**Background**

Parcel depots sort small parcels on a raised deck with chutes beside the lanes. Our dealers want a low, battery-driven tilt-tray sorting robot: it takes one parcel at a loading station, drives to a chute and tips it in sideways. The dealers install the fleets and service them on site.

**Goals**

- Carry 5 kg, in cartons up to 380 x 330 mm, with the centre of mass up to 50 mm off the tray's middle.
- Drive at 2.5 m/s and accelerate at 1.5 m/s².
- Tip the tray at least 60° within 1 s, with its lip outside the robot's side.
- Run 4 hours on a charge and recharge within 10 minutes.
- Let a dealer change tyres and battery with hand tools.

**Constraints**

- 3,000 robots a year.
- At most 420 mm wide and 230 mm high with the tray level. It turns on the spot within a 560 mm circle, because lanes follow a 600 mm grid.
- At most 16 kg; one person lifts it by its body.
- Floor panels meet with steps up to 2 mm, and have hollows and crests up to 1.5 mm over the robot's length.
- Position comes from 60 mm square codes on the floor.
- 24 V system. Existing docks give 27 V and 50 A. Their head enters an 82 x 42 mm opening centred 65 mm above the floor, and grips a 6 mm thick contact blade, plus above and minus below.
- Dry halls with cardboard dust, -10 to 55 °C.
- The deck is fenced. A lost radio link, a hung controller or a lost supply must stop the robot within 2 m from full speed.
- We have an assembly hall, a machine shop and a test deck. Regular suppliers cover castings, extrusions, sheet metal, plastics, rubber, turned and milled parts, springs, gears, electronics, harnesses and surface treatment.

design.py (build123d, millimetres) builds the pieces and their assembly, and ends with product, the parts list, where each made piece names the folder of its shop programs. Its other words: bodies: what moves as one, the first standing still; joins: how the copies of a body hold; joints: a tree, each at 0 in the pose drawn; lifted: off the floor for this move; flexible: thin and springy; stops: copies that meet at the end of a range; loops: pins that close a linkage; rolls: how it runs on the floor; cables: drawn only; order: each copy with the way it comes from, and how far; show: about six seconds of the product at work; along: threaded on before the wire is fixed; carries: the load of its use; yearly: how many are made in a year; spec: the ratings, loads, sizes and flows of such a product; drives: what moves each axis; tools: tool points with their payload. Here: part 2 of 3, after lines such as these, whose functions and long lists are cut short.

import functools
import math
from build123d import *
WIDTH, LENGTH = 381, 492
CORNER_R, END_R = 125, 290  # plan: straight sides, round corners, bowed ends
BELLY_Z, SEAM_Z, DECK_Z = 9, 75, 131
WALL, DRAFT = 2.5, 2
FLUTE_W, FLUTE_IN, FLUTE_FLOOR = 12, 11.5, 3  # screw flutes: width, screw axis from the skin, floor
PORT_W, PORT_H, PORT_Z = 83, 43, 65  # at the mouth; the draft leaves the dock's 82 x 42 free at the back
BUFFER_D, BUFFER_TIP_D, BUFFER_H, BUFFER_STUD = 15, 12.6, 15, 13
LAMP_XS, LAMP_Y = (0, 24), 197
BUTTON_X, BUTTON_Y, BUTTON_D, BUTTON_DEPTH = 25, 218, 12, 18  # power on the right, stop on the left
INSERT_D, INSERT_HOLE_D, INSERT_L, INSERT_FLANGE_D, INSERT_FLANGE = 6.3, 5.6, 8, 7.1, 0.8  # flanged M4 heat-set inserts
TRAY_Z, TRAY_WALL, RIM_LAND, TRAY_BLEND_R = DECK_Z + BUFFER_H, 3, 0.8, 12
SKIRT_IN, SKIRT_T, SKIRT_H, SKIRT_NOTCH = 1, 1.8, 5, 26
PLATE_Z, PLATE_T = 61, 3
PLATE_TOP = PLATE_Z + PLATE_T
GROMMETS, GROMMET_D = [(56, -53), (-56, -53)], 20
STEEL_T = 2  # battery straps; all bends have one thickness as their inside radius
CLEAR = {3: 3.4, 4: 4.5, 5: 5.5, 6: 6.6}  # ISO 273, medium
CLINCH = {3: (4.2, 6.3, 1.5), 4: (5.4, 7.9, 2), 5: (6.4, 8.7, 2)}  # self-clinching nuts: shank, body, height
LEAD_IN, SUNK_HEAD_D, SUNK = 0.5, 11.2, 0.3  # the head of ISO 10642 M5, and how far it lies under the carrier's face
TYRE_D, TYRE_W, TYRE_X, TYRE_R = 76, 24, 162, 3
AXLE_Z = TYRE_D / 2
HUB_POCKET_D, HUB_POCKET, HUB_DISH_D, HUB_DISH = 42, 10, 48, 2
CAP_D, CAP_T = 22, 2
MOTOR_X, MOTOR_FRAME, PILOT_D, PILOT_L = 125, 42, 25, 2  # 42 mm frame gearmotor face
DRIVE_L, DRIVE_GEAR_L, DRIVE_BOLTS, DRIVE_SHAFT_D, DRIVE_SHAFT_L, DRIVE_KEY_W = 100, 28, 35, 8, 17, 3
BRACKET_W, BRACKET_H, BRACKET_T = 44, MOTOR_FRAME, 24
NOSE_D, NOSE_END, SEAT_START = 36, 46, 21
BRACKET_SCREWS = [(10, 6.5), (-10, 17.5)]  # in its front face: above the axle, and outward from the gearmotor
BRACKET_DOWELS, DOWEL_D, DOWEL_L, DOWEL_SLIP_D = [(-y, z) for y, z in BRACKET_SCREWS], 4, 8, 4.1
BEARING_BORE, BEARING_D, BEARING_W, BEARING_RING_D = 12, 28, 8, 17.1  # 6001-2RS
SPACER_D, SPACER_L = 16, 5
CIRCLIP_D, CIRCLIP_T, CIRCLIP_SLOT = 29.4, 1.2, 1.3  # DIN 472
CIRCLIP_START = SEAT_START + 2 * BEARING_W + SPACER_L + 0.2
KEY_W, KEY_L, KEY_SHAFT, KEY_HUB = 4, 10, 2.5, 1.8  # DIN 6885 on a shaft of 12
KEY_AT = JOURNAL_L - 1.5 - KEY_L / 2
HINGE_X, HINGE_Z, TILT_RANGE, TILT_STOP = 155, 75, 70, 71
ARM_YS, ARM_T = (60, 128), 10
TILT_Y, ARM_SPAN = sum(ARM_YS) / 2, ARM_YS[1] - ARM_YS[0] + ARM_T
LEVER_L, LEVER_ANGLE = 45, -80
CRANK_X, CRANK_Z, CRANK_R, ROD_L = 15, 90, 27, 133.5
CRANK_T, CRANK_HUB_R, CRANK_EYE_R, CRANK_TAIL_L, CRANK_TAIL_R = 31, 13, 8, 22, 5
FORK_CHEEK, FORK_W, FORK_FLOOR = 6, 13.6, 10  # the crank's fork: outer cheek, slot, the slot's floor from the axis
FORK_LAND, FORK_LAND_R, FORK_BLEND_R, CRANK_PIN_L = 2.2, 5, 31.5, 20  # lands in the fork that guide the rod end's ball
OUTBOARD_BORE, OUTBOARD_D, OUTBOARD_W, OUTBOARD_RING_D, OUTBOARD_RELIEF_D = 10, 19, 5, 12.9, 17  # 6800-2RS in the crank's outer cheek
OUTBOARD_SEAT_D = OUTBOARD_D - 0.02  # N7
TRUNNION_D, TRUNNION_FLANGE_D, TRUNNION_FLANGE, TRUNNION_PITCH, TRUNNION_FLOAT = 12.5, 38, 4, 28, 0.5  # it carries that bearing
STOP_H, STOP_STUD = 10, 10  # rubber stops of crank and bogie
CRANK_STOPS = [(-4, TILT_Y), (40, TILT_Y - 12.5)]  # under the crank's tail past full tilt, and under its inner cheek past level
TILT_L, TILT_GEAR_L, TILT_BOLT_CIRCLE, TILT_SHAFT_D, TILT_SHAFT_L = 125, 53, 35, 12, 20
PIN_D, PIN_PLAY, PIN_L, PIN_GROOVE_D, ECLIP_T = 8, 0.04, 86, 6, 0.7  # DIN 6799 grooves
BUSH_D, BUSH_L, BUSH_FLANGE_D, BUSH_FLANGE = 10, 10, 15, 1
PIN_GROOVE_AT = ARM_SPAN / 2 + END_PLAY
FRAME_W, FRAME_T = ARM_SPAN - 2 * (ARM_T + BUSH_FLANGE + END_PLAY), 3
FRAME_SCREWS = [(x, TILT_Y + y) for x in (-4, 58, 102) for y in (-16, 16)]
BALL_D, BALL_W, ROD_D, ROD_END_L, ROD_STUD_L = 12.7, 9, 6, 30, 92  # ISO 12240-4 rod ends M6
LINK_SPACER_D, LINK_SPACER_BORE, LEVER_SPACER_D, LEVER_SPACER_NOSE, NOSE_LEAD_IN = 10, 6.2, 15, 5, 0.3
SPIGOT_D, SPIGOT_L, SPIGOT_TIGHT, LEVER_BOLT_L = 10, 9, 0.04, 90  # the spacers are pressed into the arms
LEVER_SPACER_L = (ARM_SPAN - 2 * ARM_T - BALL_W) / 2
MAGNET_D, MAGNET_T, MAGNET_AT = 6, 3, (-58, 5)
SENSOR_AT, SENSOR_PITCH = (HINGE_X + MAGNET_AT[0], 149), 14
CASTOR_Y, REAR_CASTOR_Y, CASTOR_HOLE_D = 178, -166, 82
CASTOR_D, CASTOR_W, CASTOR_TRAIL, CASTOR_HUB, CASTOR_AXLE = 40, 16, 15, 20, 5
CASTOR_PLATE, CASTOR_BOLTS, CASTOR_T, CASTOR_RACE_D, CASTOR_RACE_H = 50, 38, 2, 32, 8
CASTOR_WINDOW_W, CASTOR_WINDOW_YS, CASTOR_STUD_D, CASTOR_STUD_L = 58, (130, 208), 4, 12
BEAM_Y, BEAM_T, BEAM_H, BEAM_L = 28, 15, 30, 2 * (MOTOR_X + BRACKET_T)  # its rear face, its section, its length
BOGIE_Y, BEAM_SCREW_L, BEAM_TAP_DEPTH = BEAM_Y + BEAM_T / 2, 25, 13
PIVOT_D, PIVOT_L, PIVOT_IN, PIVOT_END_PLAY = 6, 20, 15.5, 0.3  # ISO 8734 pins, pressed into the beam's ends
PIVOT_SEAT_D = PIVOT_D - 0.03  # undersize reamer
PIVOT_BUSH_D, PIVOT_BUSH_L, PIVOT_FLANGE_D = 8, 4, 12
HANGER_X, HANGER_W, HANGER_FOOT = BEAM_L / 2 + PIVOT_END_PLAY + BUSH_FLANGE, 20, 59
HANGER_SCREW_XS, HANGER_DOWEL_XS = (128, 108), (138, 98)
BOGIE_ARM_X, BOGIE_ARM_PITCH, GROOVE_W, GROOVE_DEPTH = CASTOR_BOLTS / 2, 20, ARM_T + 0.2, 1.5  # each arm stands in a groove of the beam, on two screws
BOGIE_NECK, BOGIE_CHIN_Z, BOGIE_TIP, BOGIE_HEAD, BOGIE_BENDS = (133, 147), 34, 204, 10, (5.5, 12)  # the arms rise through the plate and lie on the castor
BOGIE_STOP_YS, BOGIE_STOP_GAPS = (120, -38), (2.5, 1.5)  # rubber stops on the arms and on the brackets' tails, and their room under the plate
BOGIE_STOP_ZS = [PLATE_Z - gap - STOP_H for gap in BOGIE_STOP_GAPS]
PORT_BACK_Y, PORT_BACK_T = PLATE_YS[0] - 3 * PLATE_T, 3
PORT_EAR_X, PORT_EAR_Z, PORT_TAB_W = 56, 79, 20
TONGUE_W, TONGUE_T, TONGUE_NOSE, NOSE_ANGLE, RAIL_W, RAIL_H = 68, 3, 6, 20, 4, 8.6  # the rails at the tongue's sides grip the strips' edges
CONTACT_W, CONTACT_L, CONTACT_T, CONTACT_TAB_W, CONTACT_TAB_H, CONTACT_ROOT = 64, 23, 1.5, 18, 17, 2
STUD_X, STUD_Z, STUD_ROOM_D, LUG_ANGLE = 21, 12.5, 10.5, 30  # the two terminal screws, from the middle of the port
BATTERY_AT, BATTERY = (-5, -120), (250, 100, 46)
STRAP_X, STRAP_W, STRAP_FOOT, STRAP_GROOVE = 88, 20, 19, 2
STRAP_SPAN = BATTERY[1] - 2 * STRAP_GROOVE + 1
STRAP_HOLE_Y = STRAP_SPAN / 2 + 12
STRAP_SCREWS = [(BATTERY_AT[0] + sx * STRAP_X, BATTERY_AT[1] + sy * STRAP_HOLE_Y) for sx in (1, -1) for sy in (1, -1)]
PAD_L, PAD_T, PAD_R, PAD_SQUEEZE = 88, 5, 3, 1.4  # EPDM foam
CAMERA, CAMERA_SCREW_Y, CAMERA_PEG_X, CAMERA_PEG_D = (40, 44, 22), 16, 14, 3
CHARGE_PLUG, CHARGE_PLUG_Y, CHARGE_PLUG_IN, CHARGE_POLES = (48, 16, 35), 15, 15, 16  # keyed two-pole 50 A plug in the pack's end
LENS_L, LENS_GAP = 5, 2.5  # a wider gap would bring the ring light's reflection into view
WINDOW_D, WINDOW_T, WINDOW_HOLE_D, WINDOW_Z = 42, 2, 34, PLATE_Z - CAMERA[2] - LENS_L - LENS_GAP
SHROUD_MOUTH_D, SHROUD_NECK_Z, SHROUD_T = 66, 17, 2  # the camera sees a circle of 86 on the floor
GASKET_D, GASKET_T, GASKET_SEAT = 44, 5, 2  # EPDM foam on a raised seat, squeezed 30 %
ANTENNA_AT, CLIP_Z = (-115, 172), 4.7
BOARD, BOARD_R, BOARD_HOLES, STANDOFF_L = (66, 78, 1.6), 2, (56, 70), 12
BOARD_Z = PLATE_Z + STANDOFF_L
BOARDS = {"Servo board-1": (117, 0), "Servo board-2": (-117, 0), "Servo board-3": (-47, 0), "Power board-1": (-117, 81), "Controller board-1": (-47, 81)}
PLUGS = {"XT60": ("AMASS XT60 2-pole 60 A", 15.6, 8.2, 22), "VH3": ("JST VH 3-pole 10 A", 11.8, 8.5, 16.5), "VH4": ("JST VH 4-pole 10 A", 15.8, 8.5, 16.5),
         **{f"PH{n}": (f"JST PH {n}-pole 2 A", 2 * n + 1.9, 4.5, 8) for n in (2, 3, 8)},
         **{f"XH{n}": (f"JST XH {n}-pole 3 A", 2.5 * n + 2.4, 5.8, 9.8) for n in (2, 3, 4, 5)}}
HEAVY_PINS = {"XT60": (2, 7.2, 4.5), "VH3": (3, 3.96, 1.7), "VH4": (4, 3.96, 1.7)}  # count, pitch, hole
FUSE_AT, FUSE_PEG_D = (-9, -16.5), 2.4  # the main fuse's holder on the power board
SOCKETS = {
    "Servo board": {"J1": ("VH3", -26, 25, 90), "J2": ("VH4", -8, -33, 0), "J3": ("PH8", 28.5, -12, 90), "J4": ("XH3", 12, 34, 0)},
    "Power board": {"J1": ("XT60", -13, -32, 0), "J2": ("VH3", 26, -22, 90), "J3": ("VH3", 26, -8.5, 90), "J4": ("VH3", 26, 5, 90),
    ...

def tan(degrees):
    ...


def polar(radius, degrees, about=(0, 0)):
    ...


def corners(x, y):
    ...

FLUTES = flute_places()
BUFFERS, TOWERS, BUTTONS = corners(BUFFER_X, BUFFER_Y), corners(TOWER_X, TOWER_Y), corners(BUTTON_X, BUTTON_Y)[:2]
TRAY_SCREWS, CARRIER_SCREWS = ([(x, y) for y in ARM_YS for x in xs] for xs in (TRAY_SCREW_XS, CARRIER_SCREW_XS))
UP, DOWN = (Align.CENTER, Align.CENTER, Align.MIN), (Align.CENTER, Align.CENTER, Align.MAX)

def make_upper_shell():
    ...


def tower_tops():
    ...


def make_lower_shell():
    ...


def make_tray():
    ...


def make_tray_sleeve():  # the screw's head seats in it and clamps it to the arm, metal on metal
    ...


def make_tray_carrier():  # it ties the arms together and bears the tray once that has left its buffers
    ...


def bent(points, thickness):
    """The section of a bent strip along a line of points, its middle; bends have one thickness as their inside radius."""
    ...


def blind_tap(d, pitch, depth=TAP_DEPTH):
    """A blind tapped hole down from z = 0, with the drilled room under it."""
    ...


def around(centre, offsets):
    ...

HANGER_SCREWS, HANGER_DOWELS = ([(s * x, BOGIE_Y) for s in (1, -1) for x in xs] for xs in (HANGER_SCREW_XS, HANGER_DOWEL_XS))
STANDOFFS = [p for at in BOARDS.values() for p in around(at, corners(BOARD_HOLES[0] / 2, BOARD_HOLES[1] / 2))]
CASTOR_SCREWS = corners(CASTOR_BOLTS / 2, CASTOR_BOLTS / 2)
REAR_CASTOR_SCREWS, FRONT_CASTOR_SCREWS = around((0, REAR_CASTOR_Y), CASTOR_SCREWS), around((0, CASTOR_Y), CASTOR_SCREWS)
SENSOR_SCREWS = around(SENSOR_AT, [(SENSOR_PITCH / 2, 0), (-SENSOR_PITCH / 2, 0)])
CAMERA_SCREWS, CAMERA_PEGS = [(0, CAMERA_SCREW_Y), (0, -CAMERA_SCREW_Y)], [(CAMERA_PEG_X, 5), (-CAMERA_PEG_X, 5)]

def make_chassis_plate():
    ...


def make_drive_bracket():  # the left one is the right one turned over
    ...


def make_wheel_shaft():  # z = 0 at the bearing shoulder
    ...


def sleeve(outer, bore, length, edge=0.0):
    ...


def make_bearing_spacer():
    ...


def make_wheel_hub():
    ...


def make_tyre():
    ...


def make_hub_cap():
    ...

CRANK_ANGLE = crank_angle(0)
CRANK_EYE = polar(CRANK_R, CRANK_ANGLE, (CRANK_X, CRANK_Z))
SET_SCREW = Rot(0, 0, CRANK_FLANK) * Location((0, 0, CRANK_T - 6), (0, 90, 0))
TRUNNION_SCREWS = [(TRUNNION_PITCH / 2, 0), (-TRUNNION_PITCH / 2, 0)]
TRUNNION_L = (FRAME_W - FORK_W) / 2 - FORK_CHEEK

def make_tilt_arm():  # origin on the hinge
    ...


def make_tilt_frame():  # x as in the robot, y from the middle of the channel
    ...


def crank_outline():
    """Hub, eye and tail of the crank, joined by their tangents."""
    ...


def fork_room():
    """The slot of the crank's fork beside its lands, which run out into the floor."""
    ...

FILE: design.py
def make_crank():  # a fork, borne by the gearbox's shaft on one side of the push rod and by its own bearing on the other
    with BuildPart() as crank:
        extrude(crank_outline(), CRANK_T)
        Cylinder(TILT_SHAFT_D / 2, CRANK_T, align=UP, mode=Mode.SUBTRACT)
        Cylinder(OUTBOARD_RELIEF_D / 2, FORK_CHEEK, align=UP, mode=Mode.SUBTRACT)
        Cylinder(OUTBOARD_SEAT_D / 2, OUTBOARD_W, align=UP, mode=Mode.SUBTRACT)
        ends = crank.faces().sort_by(Axis.Z)
        chamfer([face.inner_wires()[0].edge() for face in (ends[0], ends[-1])], LEAD_IN)
        extrude(Pos(0, 0, FORK_CHEEK) * fork_room(), FORK_W, dir=(0, 0, 1), mode=Mode.SUBTRACT)  # the push rod sweeps through this slot
        with Locations((0, FORK_FLOOR, FORK_CHEEK + FORK_LAND)):
            Box(4 * CRANK_R, CRANK_R, FORK_W - 2 * FORK_LAND, align=(Align.CENTER, Align.MAX, Align.MIN), mode=Mode.SUBTRACT)
        Box(TILT_SHAFT_D / 2 + KEY_HUB, KEY_W, CRANK_T, align=(Align.MIN, Align.CENTER, Align.MIN), mode=Mode.SUBTRACT)
        with Locations((CRANK_R, 0)):  # the crank pin's shoulder, and its M5
            Cylinder(ROD_D / 2, FORK_CHEEK + FORK_LAND, align=UP, mode=Mode.SUBTRACT)
            Cylinder(2.5, CRANK_T, align=UP, mode=Mode.SUBTRACT)
        with Locations(SET_SCREW):  # M5
            Cylinder(2.5, 2 * CRANK_HUB_R, align=UP, mode=Mode.SUBTRACT)
    return crank.part


def make_crank_trunnion():  # z = 0 on the frame's cheek; it finds its place in the bearing before its screws are tightened
    with BuildPart() as trunnion:
        Cylinder(TRUNNION_FLANGE_D / 2, TRUNNION_FLANGE, align=DOWN)
        Cylinder(TRUNNION_D / 2, TRUNNION_L, align=UP)
        Cylinder(OUTBOARD_BORE / 2, TRUNNION_L + OUTBOARD_W + LEAD_IN, align=UP)
        chamfer(trunnion.edges().sort_by(Axis.Z)[-1], LEAD_IN)
        with Locations(TRUNNION_SCREWS):
            Hole(2 + TRUNNION_FLOAT)
    return trunnion.part


def make_hinge_pin():  # origin in its middle
    with BuildPart() as pin:
        Cylinder((PIN_D - PIN_PLAY) / 2, PIN_L)
        chamfer(pin.edges().filter_by(GeomType.CIRCLE), LEAD_IN)
        with Locations([Rot(turn, 0, 0) * Pos(0, 0, PIN_GROOVE_AT) for turn in (0, 180)]):
            add(sleeve(2 * PIN_D, PIN_GROOVE_D, ECLIP_T + 0.1), mode=Mode.SUBTRACT)
    return pin.part


def make_lever_spacer():  # its nose bears on the rod end's ball; its spigot and shoulder keep the arms in step
    with BuildPart() as spacer:
        Cone(LINK_SPACER_D / 2, LEVER_SPACER_D / 2, LEVER_SPACER_NOSE, align=UP)
        with Locations((0, 0, LEVER_SPACER_L)):
            Cylinder(LEVER_SPACER_D / 2, LEVER_SPACER_L - LEVER_SPACER_NOSE, align=DOWN)
            Cylinder((SPIGOT_D + SPIGOT_TIGHT) / 2, SPIGOT_L, align=UP)
        Hole(LINK_SPACER_BORE / 2)
        chamfer(spacer.edges().group_by(Axis.Z)[-1], LEAD_IN)
        chamfer(spacer.edges().group_by(Axis.Z)[0].sort_by(SortBy.RADIUS)[0], NOSE_LEAD_IN)
    return spacer.part


# ================================================================ bogie
BEAM_SCREWS, BEAM_DOWELS = ([(s * (MOTOR_X + z), s * y) for s in (1, -1) for y, z in spots] for spots in (BRACKET_SCREWS, BRACKET_DOWELS))
BOGIE_ARM_SCREWS, BOGIE_ROOT = corners(BOGIE_ARM_X, BOGIE_ARM_PITCH / 2), BEAM_Y + BEAM_T - GROOVE_DEPTH


def make_bogie_beam():  # along x on the pivot's axis, y up, z rearward
    with BuildPart() as beam:
        Box(BEAM_L, BEAM_H, BEAM_T)
        with Locations([(s * BOGIE_ARM_X, 0, -BEAM_T / 2) for s in (1, -1)]):
            Box(GROOVE_W, BEAM_H, GROOVE_DEPTH, align=UP, mode=Mode.SUBTRACT)
        chamfer(beam.edges().filter_by(Axis.Y).group_by(Axis.Z)[0].sort_by(Axis.X)[1:-1], LEAD_IN)
        for d, spots in ((CLEAR[5], BEAM_SCREWS + BOGIE_ARM_SCREWS), (DOWEL_SLIP_D, BEAM_DOWELS)):
            with Locations(spots):
                Cylinder(d / 2, BEAM_T, mode=Mode.SUBTRACT)
        with Locations([Location((s * BEAM_L / 2, 0, 0), (0, s * 90, 0)) for s in (1, -1)]):
            Cylinder(PIVOT_SEAT_D / 2, PIVOT_IN + 1, align=DOWN, mode=Mode.SUBTRACT)
            Cone(PIVOT_SEAT_D / 2, PIVOT_SEAT_D / 2 + LEAD_IN, LEAD_IN, align=DOWN, mode=Mode.SUBTRACT)
    return beam.part


def bogie_arm_outline():
    """A bogie arm from the side: x forward from the axle, y up from the floor."""
    (back, throat), (inner, outer), top, seat = BOGIE_NECK, BOGIE_BENDS, PLATE_Z + BOGIE_HEAD, BOGIE_STOP_ZS[0]
    outline = [((BOGIE_ROOT, AXLE_Z + BEAM_H / 2), 0), ((BOGIE_ROOT, AXLE_Z - BEAM_H / 2), 0), ((throat, BOGIE_CHIN_Z), outer), ((throat, PLATE_Z), inner),
               ((BOGIE_TIP, PLATE_Z), 1), ((BOGIE_TIP, top), 2), ((back, top), outer), ((back, seat), inner), ((BOGIE_STOP_YS[0] - BUFFER_D, seat), outer)]
    with BuildSketch() as flat:
        Polygon(*[p for p, _ in outline], align=None)
        for point, radius in outline[2:]:
            fillet(flat.vertices().sort_by_distance(point)[0], radius)
    return flat.face()


def make_bogie_arm():
    with BuildPart() as arm:
        extrude(bogie_arm_outline(), ARM_T)
        with Locations([Location((BOGIE_ROOT, AXLE_Z + s * BOGIE_ARM_PITCH / 2, ARM_T / 2), (0, -90, 0)) for s in (1, -1)]):
            add(blind_tap(5, 0.8, BEAM_TAP_DEPTH), mode=Mode.SUBTRACT)
        with Locations([Location((x, 0, ARM_T / 2), (-90, 0, 0)) for x in (BOGIE_STOP_YS[0], CASTOR_Y - CASTOR_BOLTS / 2, CASTOR_Y + CASTOR_BOLTS / 2)]):
            Cylinder(2, PLATE_Z + BOGIE_HEAD, align=UP, mode=Mode.SUBTRACT)  # M4 for the stop and the castor
    return arm.part


def make_bogie_hanger():  # upside down: z = 0 lies against the chassis plate, x = 0 against the bush's flange
    drop = PLATE_Z - AXLE_Z
    with BuildPart() as hanger:
        with BuildSketch(Plane.XZ):
            add(bent([(-HANGER_FOOT, PLATE_T / 2), (PLATE_T / 2, PLATE_T / 2), (PLATE_T / 2, drop + HANGER_W / 2)], PLATE_T))
        extrude(amount=HANGER_W / 2, both=True)
        fillet(hanger.edges().filter_by(Axis.X).group_by(Axis.Z)[-1], 6)
        with Locations(Location((0, 0, drop), (0, 90, 0))):
            Hole(PIVOT_BUSH_D / 2)
        for d, xs in ((CLINCH[5][0], HANGER_SCREW_XS), (DOWEL_D, HANGER_DOWEL_XS)):
            with Locations([(x - HANGER_X, 0) for x in xs]):
                Hole(d / 2)
    return hanger.part


# ================================================================ battery mount, window
def make_battery_strap():
    leg, top = (STRAP_SPAN + STEEL_T) / 2, BATTERY[2] + 2 * (PAD_T - PAD_SQUEEZE) + STEEL_T / 2
    half = [(leg, top), (leg, STEEL_T / 2), (STRAP_SPAN / 2 + STRAP_FOOT, STEEL_T / 2)]
    with BuildPart() as strap:
        with BuildSketch(Plane.YZ):
            add(bent([(-y, z) for y, z in half[::-1]] + half, STEEL_T))
        extrude(amount=STRAP_W / 2, both=True)
        with Locations((0, STRAP_HOLE_Y), (0, -STRAP_HOLE_Y)):
            Hole(CLEAR[4] / 2 + 0.25)
    return strap.part


def make_battery_pad():
    with BuildPart() as pad:
        with BuildSketch():
            RectangleRounded(STRAP_W, PAD_L, PAD_R)
        extrude(amount=PAD_T)
    return pad.part


def make_camera_window():
    return sleeve(WINDOW_D, 0, WINDOW_T)


def make_camera_gasket():  # it seals the room between window and camera
    return sleeve(GASKET_D, WINDOW_HOLE_D, GASKET_T)


# ================================================================ charging port; built from the middle of its back, z outward, y up
def port_mouth():
    """What lies inside the rear wall of the shells."""
    radius = END_R - WALL - 1.8
    return Solid.make_cylinder(radius, 200, Plane((0, -100, LENGTH / 2 + PORT_BACK_Y - END_R), z_dir=(0, 1, 0), x_dir=(0, 0, -1)))


def make_contact_strip():  # the blade lies on z = 0 and points to -y from the back of the port; the tab stands behind that
    with BuildPart() as strip:
        with BuildSketch():
            with Locations((0, -(CONTACT_L + CONTACT_ROOT) / 2)):
                RectangleRounded(CONTACT_W, CONTACT_L - CONTACT_ROOT, 1.5)
        extrude(amount=CONTACT_T)
        with BuildSketch(Plane.YZ.offset(-STUD_X)):
            add(bent([(-CONTACT_L / 2, CONTACT_T / 2), (CONTACT_T / 2, CONTACT_T / 2), (CONTACT_T / 2, CONTACT_TAB_H)], CONTACT_T))
        extrude(amount=CONTACT_TAB_W / 2, both=True)
        with Locations(Location((-STUD_X, 0, STUD_Z - TONGUE_T / 2), (90, 0, 0))):
            Hole(CLEAR[5] / 2)
    return strip.part


def contact_strips():
    """Plus on the tongue and minus under it, as they lie in the mould."""
    strip = make_contact_strip()
    return [Rot(0, 0, turn) * Location((0, TONGUE_T / 2, 0), (-90, 0, 0)) * strip for turn in (0, 180)]


def make_charging_port():
    depth = LENGTH / 2 + PORT_BACK_Y
    lean = 2 * depth * tan(0.6)
    with BuildPart() as port:
        with BuildSketch():
            RectangleRounded(PORT_W + 4 + lean, PORT_H + 4 + lean, 4.5)
        extrude(amount=depth, taper=0.6)
        with BuildSketch():  # ears
            with Locations((0, PORT_EAR_Z - PORT_Z)):
                RectangleRounded(2 * PORT_EAR_X + 16, 16, 4)
        extrude(amount=PORT_BACK_T, taper=DRAFT)
        with BuildSketch(Plane.XY.offset(depth)):
            RectangleRounded(PORT_W, PORT_H, 2)
        extrude(amount=PORT_BACK_T - depth, taper=0.6, mode=Mode.SUBTRACT)
        with BuildSketch(Plane.YZ):  # the tongue; its nose leads the dock's contacts up, flush with the strips
            flush = TONGUE_T / 2 + CONTACT_T
            half = [(TONGUE_T / 2, PORT_BACK_T), (TONGUE_T / 2, CONTACT_L), (flush, CONTACT_L), (flush - TONGUE_NOSE * tan(NOSE_ANGLE), CONTACT_L + TONGUE_NOSE)]
            Polygon(*half, *[(-y, z) for y, z in half[::-1]], align=None)
        extrude(amount=(TONGUE_W - RAIL_W) / 2, both=True)
        with BuildSketch(Plane.XY.offset(PORT_BACK_T)):
            with GridLocations(TONGUE_W - RAIL_W, 0, 2, 1):
                RectangleRounded(RAIL_W, RAIL_H, 0.8)
        extrude(amount=CONTACT_L + TONGUE_NOSE - PORT_BACK_T, taper=0.6)
        add(port_mouth(), mode=Mode.INTERSECT)
        add(contact_strips(), mode=Mode.SUBTRACT)
        with Locations((-STUD_X, STUD_Z), (STUD_X, -STUD_Z)):  # the terminal screws' heads bear on the tabs, and clamp no plastic
            Cone(STUD_ROOM_D / 2, STUD_ROOM_D / 2 + 0.05, PORT_BACK_T, align=UP, mode=Mode.SUBTRACT)
        with Locations([(s * PORT_EAR_X, PORT_EAR_Z - PORT_Z) for s in (1, -1)]):
            Cone(2.5, 2.55, PORT_BACK_T, align=UP, mode=Mode.SUBTRACT)
    return port.part


# ================================================================ circuit boards
def bare_board(name, pegs=()):
    with BuildPart() as board:
        with BuildSketch():
            RectangleRounded(*BOARD[:2], BOARD_R)
            with GridLocations(*BOARD_HOLES, 2, 2):
                Circle(1.6, mode=Mode.SUBTRACT)
            for kind, x, y, turn in SOCKETS[name].values():
                if kind in HEAVY_PINS:
                    count, pitch, d = HEAVY_PINS[kind]
                    with Locations(Location((x, y), turn)), GridLocations(pitch, 0, count, 1):
                        Circle(d / 2, mode=Mode.SUBTRACT)
            for spot, d in pegs:
                with Locations(spot):
                    Circle(d / 2, mode=Mode.SUBTRACT)
        extrude(amount=BOARD[2])
    return board.part


def make_servo_board():
    return bare_board("Servo board")


def make_power_board():
    return bare_board("Power board", [(FUSE_AT, FUSE_PEG_D)])


def make_controller_board():
    return bare_board("Controller board")


# ================================================================ bought units, to their catalogue sizes
MOTOR_GLANDS = (24, 8)  # power and feedback lead, from the tail


def gearmotor(length, gear_l, shaft_d, bolts, square_flange):
    """Planetary gearbox, brushless motor and encoder cap; the face lies on z = 0, the leads leave toward +x."""
    r = MOTOR_FRAME / 2
    with BuildPart() as case:
        Cylinder(r - 0.1, gear_l, align=DOWN)
        if square_flange:
            with BuildSketch():
                RectangleRounded(MOTOR_FRAME, MOTOR_FRAME, 3)
            extrude(amount=-8)
        with BuildSketch(Plane.XY.offset(-gear_l)) as stack:
            Rectangle(MOTOR_FRAME, MOTOR_FRAME)
            chamfer(stack.vertices(), 5)
        extrude(amount=gear_l + 16 - length)
        Cylinder(r - 2, length, align=DOWN)
        fillet(case.edges().group_by(Axis.Z)[0], 2)
        add(sleeve(PILOT_D - 0.04, 0, PILOT_L, 0.3))
        with Locations([Location((0, 0, z - length), (0, 90, 0)) for z in MOTOR_GLANDS]):
            Cylinder(4.5, r + 5, align=UP)
        with Locations((0, 0, PILOT_L)):
            Cylinder(shaft_d / 2 + 0.02, PILOT_L + 14, align=DOWN, mode=Mode.SUBTRACT)
        with Locations(bolts):
            Cylinder(2, 8, align=DOWN, mode=Mode.SUBTRACT)
    return case.part


def output_shaft(d, length, key_w, key_top):
    with BuildPart() as shaft:
        with Locations((0, 0, -13.9)):
            add(sleeve(d - 0.03, 0, length + 13.9, LEAD_IN))
        with BuildSketch(Plane.YZ):
            with Locations((0, length - 6.5)):
                SlotOverall(KEY_L, key_w - 0.03, rotation=90)
        extrude(amount=key_top)
    return shaft.part


DRIVE_BOLT_SPOTS = corners(DRIVE_BOLTS / 2, DRIVE_BOLTS / 2)
TILT_BOLT_SPOTS = [polar(TILT_BOLT_CIRCLE / 2, 45 + 90 * k) for k in range(4)]


def make_key():
    with BuildPart() as key:
        with BuildSketch():
            SlotOverall(KEY_L, KEY_W)
        extrude(amount=KEY_W)
        chamfer(key.edges().filter_by(Plane.XY), 0.2)
    return key.part


def make_circlip():
    with BuildPart() as ring:
        with BuildSketch():
            Circle(CIRCLIP_D / 2)
            with Locations((0, -0.6)):
                Circle(CIRCLIP_D / 2 - 2.3, mode=Mode.SUBTRACT)
            with Locations((4.7, -11.3), (-4.7, -11.3)):
                Circle(2.2)
                Circle(1, mode=Mode.SUBTRACT)
            Rectangle(5.4, CIRCLIP_D, align=(Align.CENTER, Align.MAX), mode=Mode.SUBTRACT)
        extrude(amount=CIRCLIP_T)
    return ring.part


def make_e_clip():
    with BuildPart() as clip:
        with BuildSketch():
            Circle(6)
            Circle(PIN_GROOVE_D / 2, mode=Mode.SUBTRACT)
            Rectangle(7, 5.2, align=(Align.MIN, Align.CENTER), mode=Mode.SUBTRACT)
        extrude(amount=ECLIP_T)
    return clip.part


def make_bush(bore, outer, length, flange_d):  # the flange stands on z = 0
    with BuildPart() as bush:
        add(sleeve(flange_d, bore, BUSH_FLANGE))
        with Locations((0, 0, BUSH_FLANGE - length)):
            add(sleeve(outer, bore, length, 0.4))
    return bush.part


def make_rod_end():  # the bore lies along y, the shank points down
    with BuildPart() as body:
        Cylinder(9, 6.75, rotation=(90, 0, 0))
        fillet(body.edges().filter_by(GeomType.CIRCLE), 1)
        with Locations((0, 0, -ROD_END_L)):
            Cylinder(5, ROD_END_L - 7.7, align=UP)
        with BuildSketch(Plane.XY.offset(-ROD_END_L)):
            RegularPolygon(5.5, 6, major_radius=False)
        extrude(amount=5)
        with Locations((0, 0, -ROD_END_L)):
            Cylinder(ROD_D / 2, 12, align=UP, mode=Mode.SUBTRACT)
        Sphere(BALL_D / 2 + 0.03, mode=Mode.SUBTRACT)
    return body.part


def make_rod_end_ball():
    with BuildPart() as ball:
        Sphere(BALL_D / 2)
        Box(2 * BALL_D, BALL_W, 2 * BALL_D, mode=Mode.INTERSECT)
        Cylinder(ROD_D / 2, BALL_W, rotation=(90, 0, 0), mode=Mode.SUBTRACT)
    return ball.part


def make_castor_plate():  # its top lies on z = 0
    crown = CASTOR_RACE_H + 2 * CASTOR_T
    with BuildPart() as plate:
        with BuildSketch():
            RectangleRounded(CASTOR_PLATE, CASTOR_PLATE, 5)
            with Locations(CASTOR_SCREWS):
                Circle(CLEAR[4] / 2, mode=Mode.SUBTRACT)
        extrude(amount=-CASTOR_T)
        with Locations((0, 0, -CASTOR_T)):  # upper race
            Cone(CASTOR_RACE_D / 2 - 1, CASTOR_RACE_D / 2 - 4, CASTOR_RACE_H / 2 - 0.1, align=DOWN)
        Cylinder(3.5, crown + 1, align=DOWN)  # king pin and its head
        with Locations((0, 0, -crown - 0.1)):
            Cylinder(5.5, 1.5, align=DOWN)
    return plate.part


def make_castor_fork():  # the wheel trails toward -y
    top, axle, leg = -CASTOR_T - CASTOR_RACE_H, CASTOR_D / 2 - PLATE_Z, (CASTOR_HUB + CASTOR_T) / 2
    with BuildPart() as fork:
        with BuildSketch(Plane.XZ):
            add(bent([(-leg, -PLATE_Z), (-leg, top - CASTOR_T / 2), (leg, top - CASTOR_T / 2), (leg, -PLATE_Z)], CASTOR_T))
        extrude(amount=CASTOR_D, both=True)
        with BuildSketch(Plane.YZ) as side:
            r = CASTOR_RACE_D / 2
            Polygon((r, top), (-r, top), (-CASTOR_TRAIL - 8, axle - 7), (-CASTOR_TRAIL + 5, axle - 7), (r, top - 7), align=None)
            fillet(side.vertices().group_by(Axis.Y)[0], 5)
        extrude(amount=CASTOR_D, both=True, mode=Mode.INTERSECT)
        with Locations((0, 0, top)):  # lower race
            Cone(r - 0.2, r - 1, CASTOR_RACE_H / 2, align=UP)
            Cylinder(3.6, 2 * CASTOR_RACE_H, mode=Mode.SUBTRACT)
        with Locations(Location((0, -CASTOR_TRAIL, axle), (0, 90, 0))):  # riveted axle
            Cylinder(CASTOR_AXLE / 2, CASTOR_HUB + 3 * CASTOR_T)
    return fork.part


def make_castor_wheel():  # along z; its two ball bearings are one with the hub
    with BuildPart() as wheel:
        Cylinder(CASTOR_D / 2, CASTOR_W)
        fillet(wheel.edges().filter_by(GeomType.CIRCLE), 3)
        Cylinder(6.5, CASTOR_HUB - 0.4)
        Hole(CASTOR_AXLE / 2 + 0.05)
    return wheel.part


def make_buffer(height):  # sold as a foot: the rubber points down
    with BuildPart() as buffer:
        Cone(BUFFER_TIP_D / 2, BUFFER_D / 2, height, align=DOWN)
        fillet(buffer.edges().group_by(Axis.Z)[0], 0.9)
        Cylinder(BUFFER_D / 2 - 1, 1.5, align=DOWN, mode=Mode.SUBTRACT)
    return buffer.part


def make_buffer_stud(length):
    with BuildPart() as stud:
        Cylinder(BUFFER_D / 2 - 1, 1.5, align=DOWN)
        Cylinder(2, length, align=UP)
        chamfer(stud.edges().group_by(Axis.Z)[-1], 0.4)
    return stud.part


BATTERY_GLANDS = {"output": (-1, 0), "monitor": (-1, 25)}  # end, y


def make_battery():
    length, width, height = BATTERY
    with BuildPart() as pack:
        Box(length, width, height, align=UP)
        fillet(pack.edges(), 3)
        with Locations(corners(STRAP_X, width / 2)):  # the straps lie in these grooves
            Box(STRAP_W + 1, 2 * STRAP_GROOVE, height, align=UP, mode=Mode.SUBTRACT)
        with Locations([Location((s * length / 2, y, height / 2), (0, s * 90, 0)) for s, y in BATTERY_GLANDS.values()]):
            Cylinder(6, 4, align=UP)
        with Locations((length / 2 - CHARGE_PLUG_IN, CHARGE_PLUG_Y, height / 2)):  # the socket, which grips the charge plug
            add(make_charge_plug(0.04), mode=Mode.SUBTRACT)
    return pack.part


def make_charge_plug(tight=0.0):  # its nose lies on x = 0, the leads leave toward +x
    length, width, height = (size - tight for size in CHARGE_PLUG)
    with BuildPart() as housing:
        Box(length, width, height, align=(Align.MIN, Align.CENTER, Align.CENTER))
        fillet(housing.edges().filter_by(Axis.X), 2)
        with Locations((0, width / 2)):  # its keyway
            Box(2 * CHARGE_PLUG_IN, 6, 3, mode=Mode.SUBTRACT)
    return housing.part


def make_camera():  # it hangs from z = 0
    with BuildPart() as camera:
        with BuildSketch():
            RectangleRounded(*CAMERA[:2], 4)
        extrude(amount=-CAMERA[2])
        with Locations((0, 0, -CAMERA[2])):  # lens and ring light
            Cylinder(7, LENS_L, align=DOWN)
            with PolarLocations(14, 8):
                Cylinder(2.5, 2, align=DOWN)
        with Locations(Location((0, -CAMERA[1] / 2, -CAMERA[2] / 2 - 4), (90, 0, 0))):
            Cylinder(3.5, 4, align=UP)
        with Locations(CAMERA_PEGS):
            Cylinder(CAMERA_PEG_D / 2, PLATE_T - 0.5, align=UP)
        with Locations(CAMERA_SCREWS):
            Cylinder(1.5, 7, align=DOWN, mode=Mode.SUBTRACT)
    return camera.part


def make_home_sensor():  # the sensing face looks to -y
    with BuildPart() as sensor:
        with BuildSketch():
            with Locations((0, -4)):
                RectangleRounded(SENSOR_PITCH + 9, 18, 2)
            with GridLocations(SENSOR_PITCH, 0, 2, 1):
                Circle(CLEAR[3] / 2, mode=Mode.SUBTRACT)
        extrude(amount=3)
        with Locations((0, -9, 0)):
            Box(12, 8, 21, align=UP)
    return sensor.part


def make_antenna():
    with BuildPart() as antenna:
        Box(45, 12, 0.6, align=DOWN)
        with Locations((-16, 0)):
            Box(5, 4, 3, align=DOWN)
    return antenna.part


def panel_unit(head_d, barrel_d, depth, face_d):
    """A lamp or button for a round hole: head on z = 0, threaded barrel, two tags."""
    with BuildPart() as unit:
        Cone(head_d / 2, head_d / 2 - 0.7, 1.5, align=UP)
        Cylinder(face_d / 2, 2.4, align=UP)
        fillet(unit.edges().group_by(Axis.Z)[-1], 0.8)
        Cylinder(barrel_d / 2, depth, align=DOWN)
        with GridLocations(barrel_d * 0.4, 0, 2, 1):
            Box(0.6, 2.2, depth + 4, align=DOWN)
    return unit.part


def make_grommet():  # the plate's underside lies on z = 0
    r = GROMMET_D / 2 - 0.1
    with BuildPart() as grommet:
        with BuildSketch(Plane.XZ):
            Polygon((r - 1.2, -2.5), (r - 0.3, -2.5), (r + 0.6, 0), (r, 0), (r, PLATE_T), (r + 2, PLATE_T), (r + 2, PLATE_T + 1.5),
                    (r - 0.4, PLATE_T + 1.5), (r - 1.2, PLATE_T + 0.7), align=None)
        revolve(axis=Axis.Z)
        with Locations((0, 0, PLATE_T)):  # slits between its four catches
            with PolarLocations(0, 2, angular_range=180):
                Box(2 * GROMMET_D, 3, 3 * PLATE_T, align=DOWN, mode=Mode.SUBTRACT)
    return grommet.part


def make_cable_clip():  # the cable lies along x
    with BuildPart() as clip:
        Box(16, 16, 1.2, align=UP)
        with BuildSketch(Plane.YZ):
            with Locations((0, CLIP_Z)):
                Circle(4.5)
                Circle(3.3, mode=Mode.SUBTRACT)
                Rectangle(5, 2, align=(Align.MIN, Align.CENTER), mode=Mode.SUBTRACT)
        extrude(amount=4, both=True)
    return clip.part


def plug(kind):
    """A board socket with its keyed, latching plug in it."""
    _, length, width, height = PLUGS[kind]
    with BuildPart() as pair:
        Box(length, width, 0.65 * height, align=UP)
        Box(length - 1.2, width - 1.4, height, align=UP)
        with Locations((0, -width / 2 + 0.4, 0.5 * height)):
            Box(length / 3, 1.6, 0.45 * height, align=UP)
    return pair.part


# ================================================================ standard fasteners
def screw(head, key, d, length):
    """A socket screw turned from the outline of its head, which runs from the shank round to the top."""
    with BuildPart() as part:
        with BuildSketch(Plane.XZ):
            Polygon((0, -length), (0.4 * d, -length), (d / 2, 0.1 * d - length), *head, (0, head[-1][1]), align=None)
        revolve(axis=Axis.Z)
        with BuildSketch(Plane.XY.offset(head[-1][1])):
            RegularPolygon(key / 2, 6, major_radius=False)
        extrude(amount=-0.55 * key, mode=Mode.SUBTRACT)
    return part.part


def cap_screw(length):  # ISO 4762 M4
    return screw([(2, 0), (3.5, 0), (3.5, 3.6), (3.15, 4)], 3, 4, length)


def button_screw(d, length):  # ISO 7380
    r, k = 0.95 * d, 0.55 * d
    with BuildPart() as part:
        add(screw([(d / 2, 0), (r, 0), (r, k)], d / 2 + 0.5, d, length))
        fillet(part.edges().filter_by(GeomType.CIRCLE).sort_by(Axis.Z)[-1], 0.9 * k)
    return part.part


def sunk_screw(length):  # ISO 10642 M5
    return screw([(2.5, -3.1), (5.6, 0)], 3, 5, length)


def shoulder_screw(d, length, thread, thread_l, head_d, head_h):  # ISO 7379; the shoulder seats on z = 0
    r = d / 2 - 0.01
    return screw([(thread / 2, 0), (r, 0), (r, length), (head_d / 2, length), (head_d / 2, length + head_h)], d / 2, thread, thread_l)


def nut(d, flats, height, collar=0.0):
    with BuildPart() as part:
        with BuildSketch():
            RegularPolygon(flats / 2, 6, major_radius=False)
        extrude(amount=height)
        if collar:
            Cylinder(flats / 2 - 0.3, height + collar, align=UP)
        Hole(d / 2)
    return part.part


def flange_head(height):  # DIN 6921 and DIN 6923, M6
    with BuildPart() as part:
        Cylinder(7.1, 1.1, align=UP)
        with BuildSketch():
            RegularPolygon(5, 6, major_radius=False)
        extrude(amount=height)
    return part.part


def flange_bolt(length):
    with BuildPart() as part:
        add(flange_head(6.6))
        Cylinder(3, length, align=DOWN)
        chamfer(part.edges().sort_by(Axis.Z)[0], LEAD_IN)
    return part.part


def flange_nut():
    with BuildPart() as part:
        add(flange_head(6))
        Hole(3)
    return part.part


def heat_set_insert():  # drawn to the root of its knurl, which melts into the tower's wall
    with BuildPart() as part:
        Cylinder(INSERT_HOLE_D / 2, INSERT_L, align=DOWN)
        Cylinder(INSERT_FLANGE_D / 2, INSERT_FLANGE, align=DOWN)
        Hole(2)
    return part.part


def clinch_nut(d):
    shank, body, height = CLINCH[d]
    with BuildPart() as part:
        Cylinder(body / 2, height, align=UP)
        Cylinder(shank / 2, 0.9, align=DOWN)
        Hole(d / 2)
    return part.part


# ================================================================ places
BACK, FORWARD, FLIP = Rot(90, 0, 0), Rot(-90, 0, 0), Rot(180, 0, 0)  # z turned to -y, to +y, to -z

AXLES = [Plane((0, 0, AXLE_Z), x_dir=(0, s, 0), z_dir=(s, 0, 0)).location for s in (1, -1)]  # right, left
LEVER_EYE = polar(LEVER_L, LEVER_ANGLE, (HINGE_X, HINGE_Z))
ROD_ANGLE = math.degrees(math.atan2(LEVER_EYE[1] - CRANK_EYE[1], LEVER_EYE[0] - CRANK_EYE[0]))
TILT_FACE = Pos(CRANK_X, TILT_Y - FRAME_W / 2, CRANK_Z) * FORWARD
CRANK = Pos(CRANK_X, TILT_Y + FORK_W / 2 + FORK_CHEEK, CRANK_Z) * BACK * Rot(0, 0, CRANK_ANGLE)
TRUNNION = Pos(CRANK_X, TILT_Y + FRAME_W / 2, CRANK_Z) * BACK
ROD_ENDS = [Pos(x, TILT_Y, z) * BACK * Rot(0, 0, ROD_ANGLE + turn) for (x, z), turn in ((CRANK_EYE, 0), (LEVER_EYE, 180))]
HINGE = Pos(HINGE_X, TILT_Y, HINGE_Z)
BEAM = Pos(0, BOGIE_Y, AXLE_Z) * BACK
PIVOTS = [Pos(0, BOGIE_Y) * axle for axle in AXLES]
BOGIE_STOPS = [Pos(s * x, y, z) * FLIP for x, y, z in zip((BOGIE_ARM_X, MOTOR_X + BRACKET_T / 2), BOGIE_STOP_YS, BOGIE_STOP_ZS) for s in (1, -1)]
CASTORS = [Pos(0, y, PLATE_Z) for y in (CASTOR_Y, REAR_CASTOR_Y)]
PORT = Pos(0, PORT_BACK_Y, PORT_Z) * BACK
STUDS = [PORT * Pos(-STUD_X, STUD_Z) * Rot(0, 0, LUG_ANGLE), PORT * Pos(STUD_X, -STUD_Z)]
PORT_EARS = [PORT * Pos(s * PORT_EAR_X, PORT_EAR_Z - PORT_Z) for s in (1, -1)]
BATTERY_Z = PLATE_TOP + PAD_T - PAD_SQUEEZE
CHARGE_PLUG_AT = (BATTERY_AT[0] + BATTERY[0] / 2 - CHARGE_PLUG_IN, BATTERY_AT[1] + CHARGE_PLUG_Y, BATTERY_Z + BATTERY[2] / 2)
SEAT_X = MOTOR_X + SEAT_START
LUG_T, LUG_L, LUG_D = 2, 20, 6.8  # ring terminal for 10 mm2
# cable clips, and the copy that each sticks on
CLIPS = [(Pos(-142, -66, PLATE_TOP) * Rot(0, 0, 90), "Chassis plate-1"), *[(Pos(CRANK_X, y, CRANK_Z + MOTOR_FRAME / 2), "Tilt gearmotor-1") for y in (-14, 4)]]
PLUGGED = [(board, ref, *socket) for board in BOARDS for ref, socket in SOCKETS[board[:-2]].items()]


def make_ring_terminal():
    with BuildPart() as lug:
        with BuildSketch():
            with Locations((3.5, 0)):
                SlotOverall(17, 10)
            Circle(2.65, mode=Mode.SUBTRACT)
        extrude(amount=LUG_T)
        with BuildSketch(Plane.YZ.offset(LUG_L)):
            with Locations((0, LUG_D / 2 + 0.2)):
                Circle(LUG_D / 2)
        extrude(amount=-11)
    return lug.part


def on_axles(x, part):
    return [axle * Pos(0, 0, x) * part for axle in AXLES]


def at(spots, z, part):
    return [Pos(x, y, z) * part for x, y, *_ in spots]


def plugs(kind):
    part = plug(kind)
    return [Pos(*BOARDS[board], BOARD_Z + BOARD[2]) * Pos(x, y) * Rot(0, 0, turn) * part for board, _, k, x, y, turn in PLUGGED if k == kind]


if __name__ == "__main__":
    spacer, bush, m4_clinch, m5_nut = make_bearing_spacer(), make_bush(PIN_D, BUSH_D, BUSH_L, BUSH_FLANGE_D), clinch_nut(4), nut(5, 8, 4.7, 1.5)
    inner_ring, outer_ring = sleeve(BEARING_RING_D, BEARING_BORE, BEARING_W), sleeve(BEARING_D, BEARING_RING_D + 0.6, BEARING_W, 0.3)
    m3x8, m4x8, m4x10, m5x10 = button_screw(3, 8), button_screw(4, 8), button_screw(4, 10), button_screw(5, 10)
    insert, m6_lock_nut, jam_nut, e_clip = heat_set_insert(), nut(6, 10, 5.2, 1.8), nut(6, 10, 3), make_e_clip()
    arm, lever_spacer, pin, rod_end, ball = make_tilt_arm(), make_lever_spacer(), make_hinge_pin(), make_rod_end(), make_rod_end_ball()
    castor_plate, castor_fork, castor_wheel = make_castor_plate(), make_castor_fork(), make_castor_wheel()
    drive_motor, pad, lug = gearmotor(DRIVE_L, DRIVE_GEAR_L, DRIVE_SHAFT_D, DRIVE_BOLT_SPOTS, True), make_battery_pad(), make_ring_terminal()
    straps, clip = around(BATTERY_AT, [(STRAP_X, 0), (-STRAP_X, 0)]), make_cable_clip()
    m4_lock_nut, button = nut(4, 7, 3.2, 1.8), panel_unit(14, BUTTON_D, BUTTON_DEPTH, 9)
    dowel, beam_screw, stop, stop_stud = sleeve(DOWEL_D, 0, DOWEL_L, 0.4), button_screw(5, BEAM_SCREW_L), make_buffer(STOP_H), make_buffer_stud(STOP_STUD)
    bracket, bogie_arm, hanger = make_drive_bracket(), make_bogie_arm(), make_bogie_hanger()
    pivot_pin, pivot_bush = sleeve(PIVOT_D, 0, PIVOT_L, LEAD_IN), make_bush(PIVOT_D + PIN_PLAY, PIVOT_BUSH_D, PIVOT_BUSH_L, PIVOT_FLANGE_D)  # bore E10 as fitted
    assembly = Compound(children=[
        Location() * make_lower_shell(),  # Lower shell-1
        Location() * make_upper_shell(),  # Upper shell-1
        Location() * make_tray(),  # Tray-1
        *[Pos(top) * insert for top in tower_tops()],  # Insert
        *at(FLUTES, SEAM_Z + FLUTE_FLOOR, m4x10),  # Shell screw, nylon patch lock
        *at(BUFFERS, DECK_Z, FLIP * make_buffer(BUFFER_H)),  # Rest buffer
        *at(BUFFERS, DECK_Z, FLIP * make_buffer_stud(BUFFER_STUD)),  # Buffer stud
        *at(BUFFERS, DECK_Z - WALL, FLIP * m4_lock_nut),  # Buffer nut
        *at([(x, LAMP_Y) for x in LAMP_XS], DECK_Z, panel_unit(10, 8, 14, 6)),  # Status lamp
        *at([(x, LAMP_Y) for x in LAMP_XS], DECK_Z - WALL, FLIP * nut(8, 10, 2)),  # Lamp nut
        Pos(*BUTTONS[0], DECK_Z) * button,  # Power switch-1
        Pos(*BUTTONS[1], DECK_Z) * button,  # Stop button-1
        *at(BUTTONS, DECK_Z - WALL, FLIP * nut(BUTTON_D, 14, 3)),  # Switch nut
        Pos(*ANTENNA_AT, DECK_Z - WALL) * make_antenna(),  # Antenna-1
        Pos(0, 0, WINDOW_Z - WINDOW_T) * make_camera_window(),  # Camera window-1
        Pos(0, 0, WINDOW_Z + SHROUD_T + GASKET_SEAT) * make_camera_gasket(),  # Camera gasket-1

        Pos(0, 0, PLATE_Z) * make_chassis_plate(),  # Chassis plate-1
        *at(TOWERS, PLATE_TOP, m4x10),  # Chassis screw, nylon patch lock
        *at(STANDOFFS, PLATE_Z, sleeve(CLINCH[3][0], 3, STANDOFF_L)),  # Standoff
        *at(SENSOR_SCREWS, PLATE_Z, FLIP * clinch_nut(3)),  # Clinch nut M3
        *at(REAR_CASTOR_SCREWS, PLATE_TOP, FLIP * sleeve(CASTOR_STUD_D, 0, CASTOR_STUD_L)),  # Castor stud
        *at(STRAP_SCREWS, PLATE_Z, FLIP * m4_clinch),  # Clinch nut M4
        *[ear * Pos(0, 0, -PLATE_T) * FLIP * m4_clinch for ear in PORT_EARS],  # Clinch nut M4
        *at(FRAME_SCREWS, PLATE_Z, FLIP * clinch_nut(5)) + at(HANGER_SCREWS, PLATE_Z - PLATE_T, FLIP * clinch_nut(5)),  # Clinch nut M5
        *at(GROMMETS, PLATE_Z, make_grommet()),  # Grommet

        BEAM * make_bogie_beam(),  # Bogie beam-1
        *[Plane.YZ.offset(s * BOGIE_ARM_X - ARM_T / 2).location * bogie_arm for s in (1, -1)],  # Bogie arm
        *[BEAM * Pos(*p, -BEAM_T / 2) * FLIP * beam_screw for p in BEAM_SCREWS],  # Beam screw, thread lock
        *[BEAM * Pos(*p, BEAM_T / 2) * beam_screw for p in BOGIE_ARM_SCREWS],  # Beam screw, thread lock
        *[BEAM * Pos(*p, BEAM_T / 2 - PLATE_T) * dowel for p in BEAM_DOWELS] + at(HANGER_DOWELS, PLATE_TOP - DOWEL_L, dowel),  # Dowel
        *[place * stop for place in BOGIE_STOPS],  # Bogie stop
        *[place * stop_stud for place in BOGIE_STOPS],  # Bogie stop stud, thread lock
        *[pivot * Pos(0, 0, BEAM_L / 2 - PIVOT_IN) * pivot_pin for pivot in PIVOTS],  # Pivot pin
        *[pivot * Pos(0, 0, HANGER_X) * FLIP * pivot_bush for pivot in PIVOTS],  # Pivot bush
        *[Pos(0, BOGIE_Y, PLATE_Z) * Rot(0, 0, turn) * Pos(HANGER_X, 0) * FLIP * hanger for turn in (0, 180)],  # Bogie hanger
        *at(HANGER_SCREWS, PLATE_TOP, button_screw(5, 8)),  # Hanger screw, thread lock

        *[axle * Pos(0, 0, MOTOR_X) * Rot(0, 0, turn) * bracket for axle, turn in zip(AXLES, (0, 180))],  # Drive bracket
        *[axle * Pos(0, 0, MOTOR_X) * Rot(0, 0, turn) * drive_motor for axle, turn in zip(AXLES, (180, 0))],  # Drive gearmotor
        *on_axles(MOTOR_X, output_shaft(DRIVE_SHAFT_D, DRIVE_SHAFT_L, DRIVE_KEY_W, 5.2)),  # Drive gearmotor shaft
        *[axle * Pos(*p, MOTOR_X + BRACKET_T) * cap_screw(30) for axle in AXLES for p in DRIVE_BOLT_SPOTS],  # Drive screw, thread lock
        *on_axles(SEAT_X, make_wheel_shaft()),  # Wheel shaft
        *on_axles(SEAT_X, inner_ring) + on_axles(SEAT_X + BEARING_W + SPACER_L, inner_ring),  # Bearing inner ring
        *on_axles(SEAT_X, outer_ring) + on_axles(SEAT_X + BEARING_W + SPACER_L, outer_ring),  # Bearing outer ring
        *on_axles(SEAT_X + BEARING_W, spacer) + on_axles(SEAT_X + 2 * BEARING_W + SPACER_L, spacer),  # Bearing spacer
        *on_axles(MOTOR_X + CIRCLIP_START + 0.05, make_circlip()),  # Circlip
        *on_axles(SEAT_X + KEY_AT, Pos(BEARING_BORE / 2 - KEY_SHAFT, 0) * Rot(0, 90, 0) * make_key()),  # Wheel key
        *on_axles(TYRE_X, make_wheel_hub()),  # Wheel hub
        *on_axles(TYRE_X, make_tyre()),  # Tyre
        *on_axles(TYRE_X + TYRE_W - HUB_DISH, make_hub_cap()),  # Hub cap
        *on_axles(TYRE_X + TYRE_W - HUB_DISH + CAP_T, m4x10),  # Hub screw, thread lock

        Pos(0, TILT_Y, PLATE_TOP) * make_tilt_frame(),  # Tilt frame-1
        *at(FRAME_SCREWS, PLATE_TOP + FRAME_T, m5x10),  # Frame screw, thread lock
        TILT_FACE * Rot(0, 0, 180) * gearmotor(TILT_L, TILT_GEAR_L, TILT_SHAFT_D, TILT_BOLT_SPOTS, False),  # Tilt gearmotor-1
        TILT_FACE * Rot(0, 0, -CRANK_ANGLE) * output_shaft(TILT_SHAFT_D, TILT_SHAFT_L, KEY_W, 7.5),  # Tilt gearmotor shaft-1
        *[TILT_FACE * Pos(*p, FRAME_T) * m4x10 for p in TILT_BOLT_SPOTS],  # Gearbox screw, thread lock
        CRANK * make_crank(),  # Crank-1
        CRANK * SET_SCREW * Pos(0, 0, TILT_SHAFT_D / 2 + 6) * screw([(2.5, 0)], 2.5, 5, 6),  # Crank set screw, thread lock-1
        CRANK * Pos(CRANK_R, 0, FORK_CHEEK + FORK_W - FORK_LAND) * FLIP * shoulder_screw(ROD_D, CRANK_PIN_L, 5, 9.5, 10, 4.5),  # Crank pin, thread lock-1
        CRANK * sleeve(OUTBOARD_D, OUTBOARD_RING_D + 0.6, OUTBOARD_W, 0.3),  # Crank bearing outer ring-1
        CRANK * sleeve(OUTBOARD_RING_D, OUTBOARD_BORE, OUTBOARD_W),  # Crank bearing inner ring-1
        TRUNNION * make_crank_trunnion(),  # Crank trunnion-1
        *[TRUNNION * Pos(*p, -TRUNNION_FLANGE) * FLIP * m4x8 for p in TRUNNION_SCREWS],  # Trunnion screw, thread lock
        *at(CRANK_STOPS, PLATE_TOP + FRAME_T, FLIP * stop),  # Crank stop
        *at(CRANK_STOPS, PLATE_TOP + FRAME_T, FLIP * stop_stud),  # Crank stop stud, thread lock
        *[end * Rot(0, -90, 90) * rod_end for end in ROD_ENDS],  # Rod end
        *[end * Rot(0, -90, 90) * ball for end in ROD_ENDS],  # Rod end ball
        *[end * Pos(ROD_END_L, 0) * Rot(0, 90, 30) * jam_nut for end in ROD_ENDS],  # Jam nut
        ROD_ENDS[0] * Pos((ROD_L + ROD_STUD_L) / 2, 0) * Rot(0, 90, 0) * sleeve(ROD_D, 0, ROD_STUD_L, LEAD_IN).mirror(Plane.XY),  # Push rod-1
        *[Pos(HINGE_X, y + ARM_T / 2, HINGE_Z) * BACK * arm for y in ARM_YS],  # Tilt arm
        *[ROD_ENDS[1] * turn * Pos(0, 0, BALL_W / 2) * lever_spacer for turn in (Rot(), FLIP)],  # Lever spacer
        ROD_ENDS[1] * Pos(0, 0, ARM_SPAN / 2) * flange_bolt(LEVER_BOLT_L),  # Lever bolt-1
        ROD_ENDS[1] * FLIP * Pos(0, 0, ARM_SPAN / 2) * flange_nut(),  # Lever nut-1
        HINGE * BACK * pin,  # Hinge pin-1
        *[HINGE * turn * Pos(0, 0, PIN_GROOVE_AT + 0.05) * Rot(0, 0, a) * e_clip for turn, a in ((BACK, -90), (FORWARD, 90))],  # E-clip
        *[HINGE * turn * Pos(0, 0, ARM_T - ARM_SPAN / 2) * bush for turn in (FORWARD, BACK)],  # Hinge bush
        Pos(HINGE_X + MAGNET_AT[0], ARM_YS[1] + ARM_T / 2, HINGE_Z + MAGNET_AT[1]) * BACK * sleeve(MAGNET_D, 0, MAGNET_T, 0.2),  # Home magnet-1
        Pos(*SENSOR_AT, PLATE_TOP) * make_home_sensor(),  # Home sensor-1
        *at(SENSOR_SCREWS, PLATE_TOP + 3, m3x8) + at(CAMERA_SCREWS, PLATE_TOP, m3x8),  # Sensor screw
        Pos(0, 0, TRAY_Z - SKIRT_H) * make_tray_carrier(),  # Tray carrier-1
        *at(CARRIER_SCREWS, TRAY_Z - SUNK, sunk_screw(12)),  # Carrier screw, nylon patch lock
        *at(TRAY_SCREWS, TRAY_Z - SKIRT_H, make_tray_sleeve()),  # Tray sleeve
        *at(TRAY_SCREWS, TRAY_Z + TRAY_WALL, sunk_screw(16)),  # Tray screw, nylon patch lock

        *[castor * castor_plate for castor in CASTORS],  # Castor plate
        *[castor * castor_fork for castor in CASTORS],  # Castor fork
        *[castor * Pos(0, -CASTOR_TRAIL, CASTOR_D / 2 - PLATE_Z) * Rot(0, 90, 0) * castor_wheel for castor in CASTORS],  # Castor wheel
        *at(REAR_CASTOR_SCREWS, PLATE_Z - CASTOR_T, FLIP * m4_lock_nut),  # Rear castor nut
        *at(FRONT_CASTOR_SCREWS, PLATE_Z - CASTOR_T, FLIP * m4x10),  # Front castor screw, thread lock

        PORT * make_charging_port(),  # Charging port-1
        *[ear * Pos(0, 0, PORT_BACK_T) * m4x10 for ear in PORT_EARS],  # Port screw
        *[PORT * strip for strip in contact_strips()],  # Contact strip
        *[stud * button_screw(5, 12) for stud in STUDS],  # Terminal screw
        *[stud * FLIP * Pos(0, 0, CONTACT_T + LUG_T) * m5_nut for stud in STUDS],  # Terminal nut
        *[stud * FLIP * Pos(0, 0, CONTACT_T) * lug for stud in STUDS],  # Ring terminal
        Pos(CHARGE_PLUG_AT) * make_charge_plug(),  # Charge plug-1

        Pos(*BATTERY_AT, BATTERY_Z) * make_battery(),  # Battery-1
        *at(straps, PLATE_TOP, pad) + at(straps, BATTERY_Z + BATTERY[2] - PAD_SQUEEZE, pad),  # Battery pad
        *at(straps, PLATE_TOP, make_battery_strap()),  # Battery strap
        *at(STRAP_SCREWS, PLATE_TOP + STEEL_T, m4x8),  # Strap screw, thread lock
        Pos(0, 0, PLATE_Z) * make_camera(),  # Floor camera-1
        *at([BOARDS[f"Servo board-{k}"] for k in (1, 2, 3)], BOARD_Z, make_servo_board()),  # Servo board
        Pos(*BOARDS["Power board-1"], BOARD_Z) * make_power_board(),  # Power board-1
        Pos(*BOARDS["Controller board-1"], BOARD_Z) * make_controller_board(),  # Controller board-1
        *at(STANDOFFS, BOARD_Z + BOARD[2], m3x8),  # Board screw
        *[place * clip for place, _ in CLIPS],  # Cable clip
        *plugs("XT60"),  # Connector XT60
        *plugs("VH3"),  # Connector VH3
        *plugs("VH4"),  # Connector VH4
        *plugs("PH2"),  # Connector PH2
        *plugs("PH3"),  # Connector PH3
        *plugs("PH8"),  # Connector PH8
        *plugs("XH2"),  # Connector XH2
        *plugs("XH3"),  # Connector XH3
        *plugs("XH4"),  # Connector XH4
        *plugs("XH5"),  # Connector XH5
    ])


# ================================================================ product
def n(name, *numbers):
    return [f"{name}-{k}" for k in numbers]


def span(name, first, last):
    return n(name, *range(first, last + 1))


def made(name, material, finish, **more):
    return {name: {"folder": name.lower().replace(" ", "_"), "material": material, "finish": finish, **more}}


def unit(sold_as, material, finish, grams, *threads):
    return {"bought": sold_as, "material": material, "finish": finish, "grams": grams, **({"threads": list(threads)} if threads else {})}


def thread(d, start, end, male=False, pitch=None):
    return {"male": male, "d": d, "pitch": pitch or {3: 0.5, 4: 0.7, 5: 0.8, 6: 1}[d], "from": list(start), "to": list(end)}


def put(copies, way, travel=40):
    return {"put": [copies] if isinstance(copies, str) else copies, "from": list(way), "travel": travel}


ABOVE, BELOW, FRONT, REAR = (0, 0, 1), (0, 0, -1), (0, 1, 0), (0, -1, 0)
ALONG_ROD = Vector(1, 0, 0).rotate(Axis.Y, -ROD_ANGLE)
DRIVE_UNIT = "brushless servo planetary gear motor 42 mm, 24 V 80 W, 4000 rpm, 6:1, 1.1 N m, with Hall sensors and 1000-line encoder"
TILT_UNIT = "brushless servo planetary gear motor 42 mm, 24 V 50 W, 3000 rpm, 60:1, 7 N m, with Hall sensors and 1000-line encoder"
CASTOR_UNIT = "swivel castor, top plate 50 x 50, 40 x 16 polyurethane on sealed ball bearings, 30 kg, for 2.5 m/s"
ROD_END_UNIT = "female rod end M6, right-hand, bore 6, 6.8 kN"
BUFFER_UNIT, STOP_UNIT = "rubber foot with stud 15 x 15, M4 x 13, 9 kg", "rubber foot with stud 15 x 10, M4 x 10, 9 kg"
LAMP_UNIT, SWITCH_UNIT = "panel indicator lamp 8 mm, LED, 12 V DC, red, short barrel", "panel push button 12 mm, latching, flush, 2 A"
CONNECTORS = {(board, ref): f"Connector {kind}-{sum(p[2] == kind for p in PLUGGED[:k + 1])}" for k, (board, ref, kind, *_) in enumerate(PLUGGED)}


def wheel_body(k):
    return [f"{name}-{k}" for name in ("Wheel shaft", "Drive gearmotor shaft", "Wheel key", "Wheel hub", "Tyre", "Hub cap", "Hub screw, thread lock")] + n("Bearing inner ring", k, k + 2) + n("Bearing spacer", k, k + 2)


def drive_body(k):
    return [f"{name}-{k}" for name in ("Drive bracket", "Drive gearmotor", "Circlip")] + n("Bearing outer ring", k, k + 2) + span("Drive screw, thread lock", 4 * k - 3, 4 * k)


def bogie_stop(k):
    return n("Bogie stop", k) + n("Bogie stop stud, thread lock", k)


def side_groups(k, s):
    """The drive and the hanger of one side, each built aside."""
    out, inward = (s, 0, 0), (-s, 0, 0)
    return [{"group": f"drive {k}", "steps": [
        {"put": n("Drive bracket", k)}, put(n("Dowel", 2 * k - 1, 2 * k), FRONT), put(bogie_stop(k + 2), ABOVE),
        put(n("Bearing outer ring", k) + n("Bearing inner ring", k), out), put(n("Wheel shaft", k), inward, 70), put(n("Bearing spacer", k), out),
        put(n("Bearing outer ring", k + 2) + n("Bearing inner ring", k + 2), out), put(n("Circlip", k), out), put(n("Bearing spacer", k + 2), out),
        put(n("Wheel key", k), (0, s, 0)), put(n("Drive gearmotor", k) + n("Drive gearmotor shaft", k), inward), put(span("Drive screw, thread lock", 4 * k - 3, 4 * k), out, 70)]},
        {"group": f"hanger {k}", "steps": [
            {"put": n("Bogie hanger", k)}, put(n("Clinch nut M5", 2 * k + 5, 2 * k + 6), BELOW), put(n("Dowel", 2 * k + 3, 2 * k + 4), ABOVE), put(n("Pivot bush", k), inward, 70)]}]


def wheel_steps(k, s):
    out = (s, 0, 0)
    return [{"group": f"wheel {k}", "steps": [{"put": n("Wheel hub", k)}, put(n("Tyre", k), out)]},
            put(f"@wheel {k}", out), put(n("Hub cap", k), out), put(n("Hub screw, thread lock", k), out)]


def board_steps(k, board):
    return [{"group": board, "steps": [{"put": [board]}, put([copy for (on, _), copy in CONNECTORS.items() if on == board], ABOVE)]},
            put(f"@{board}", ABOVE, 80), put(span("Board screw", 4 * k + 1, 4 * k + 4), ABOVE, 80)]
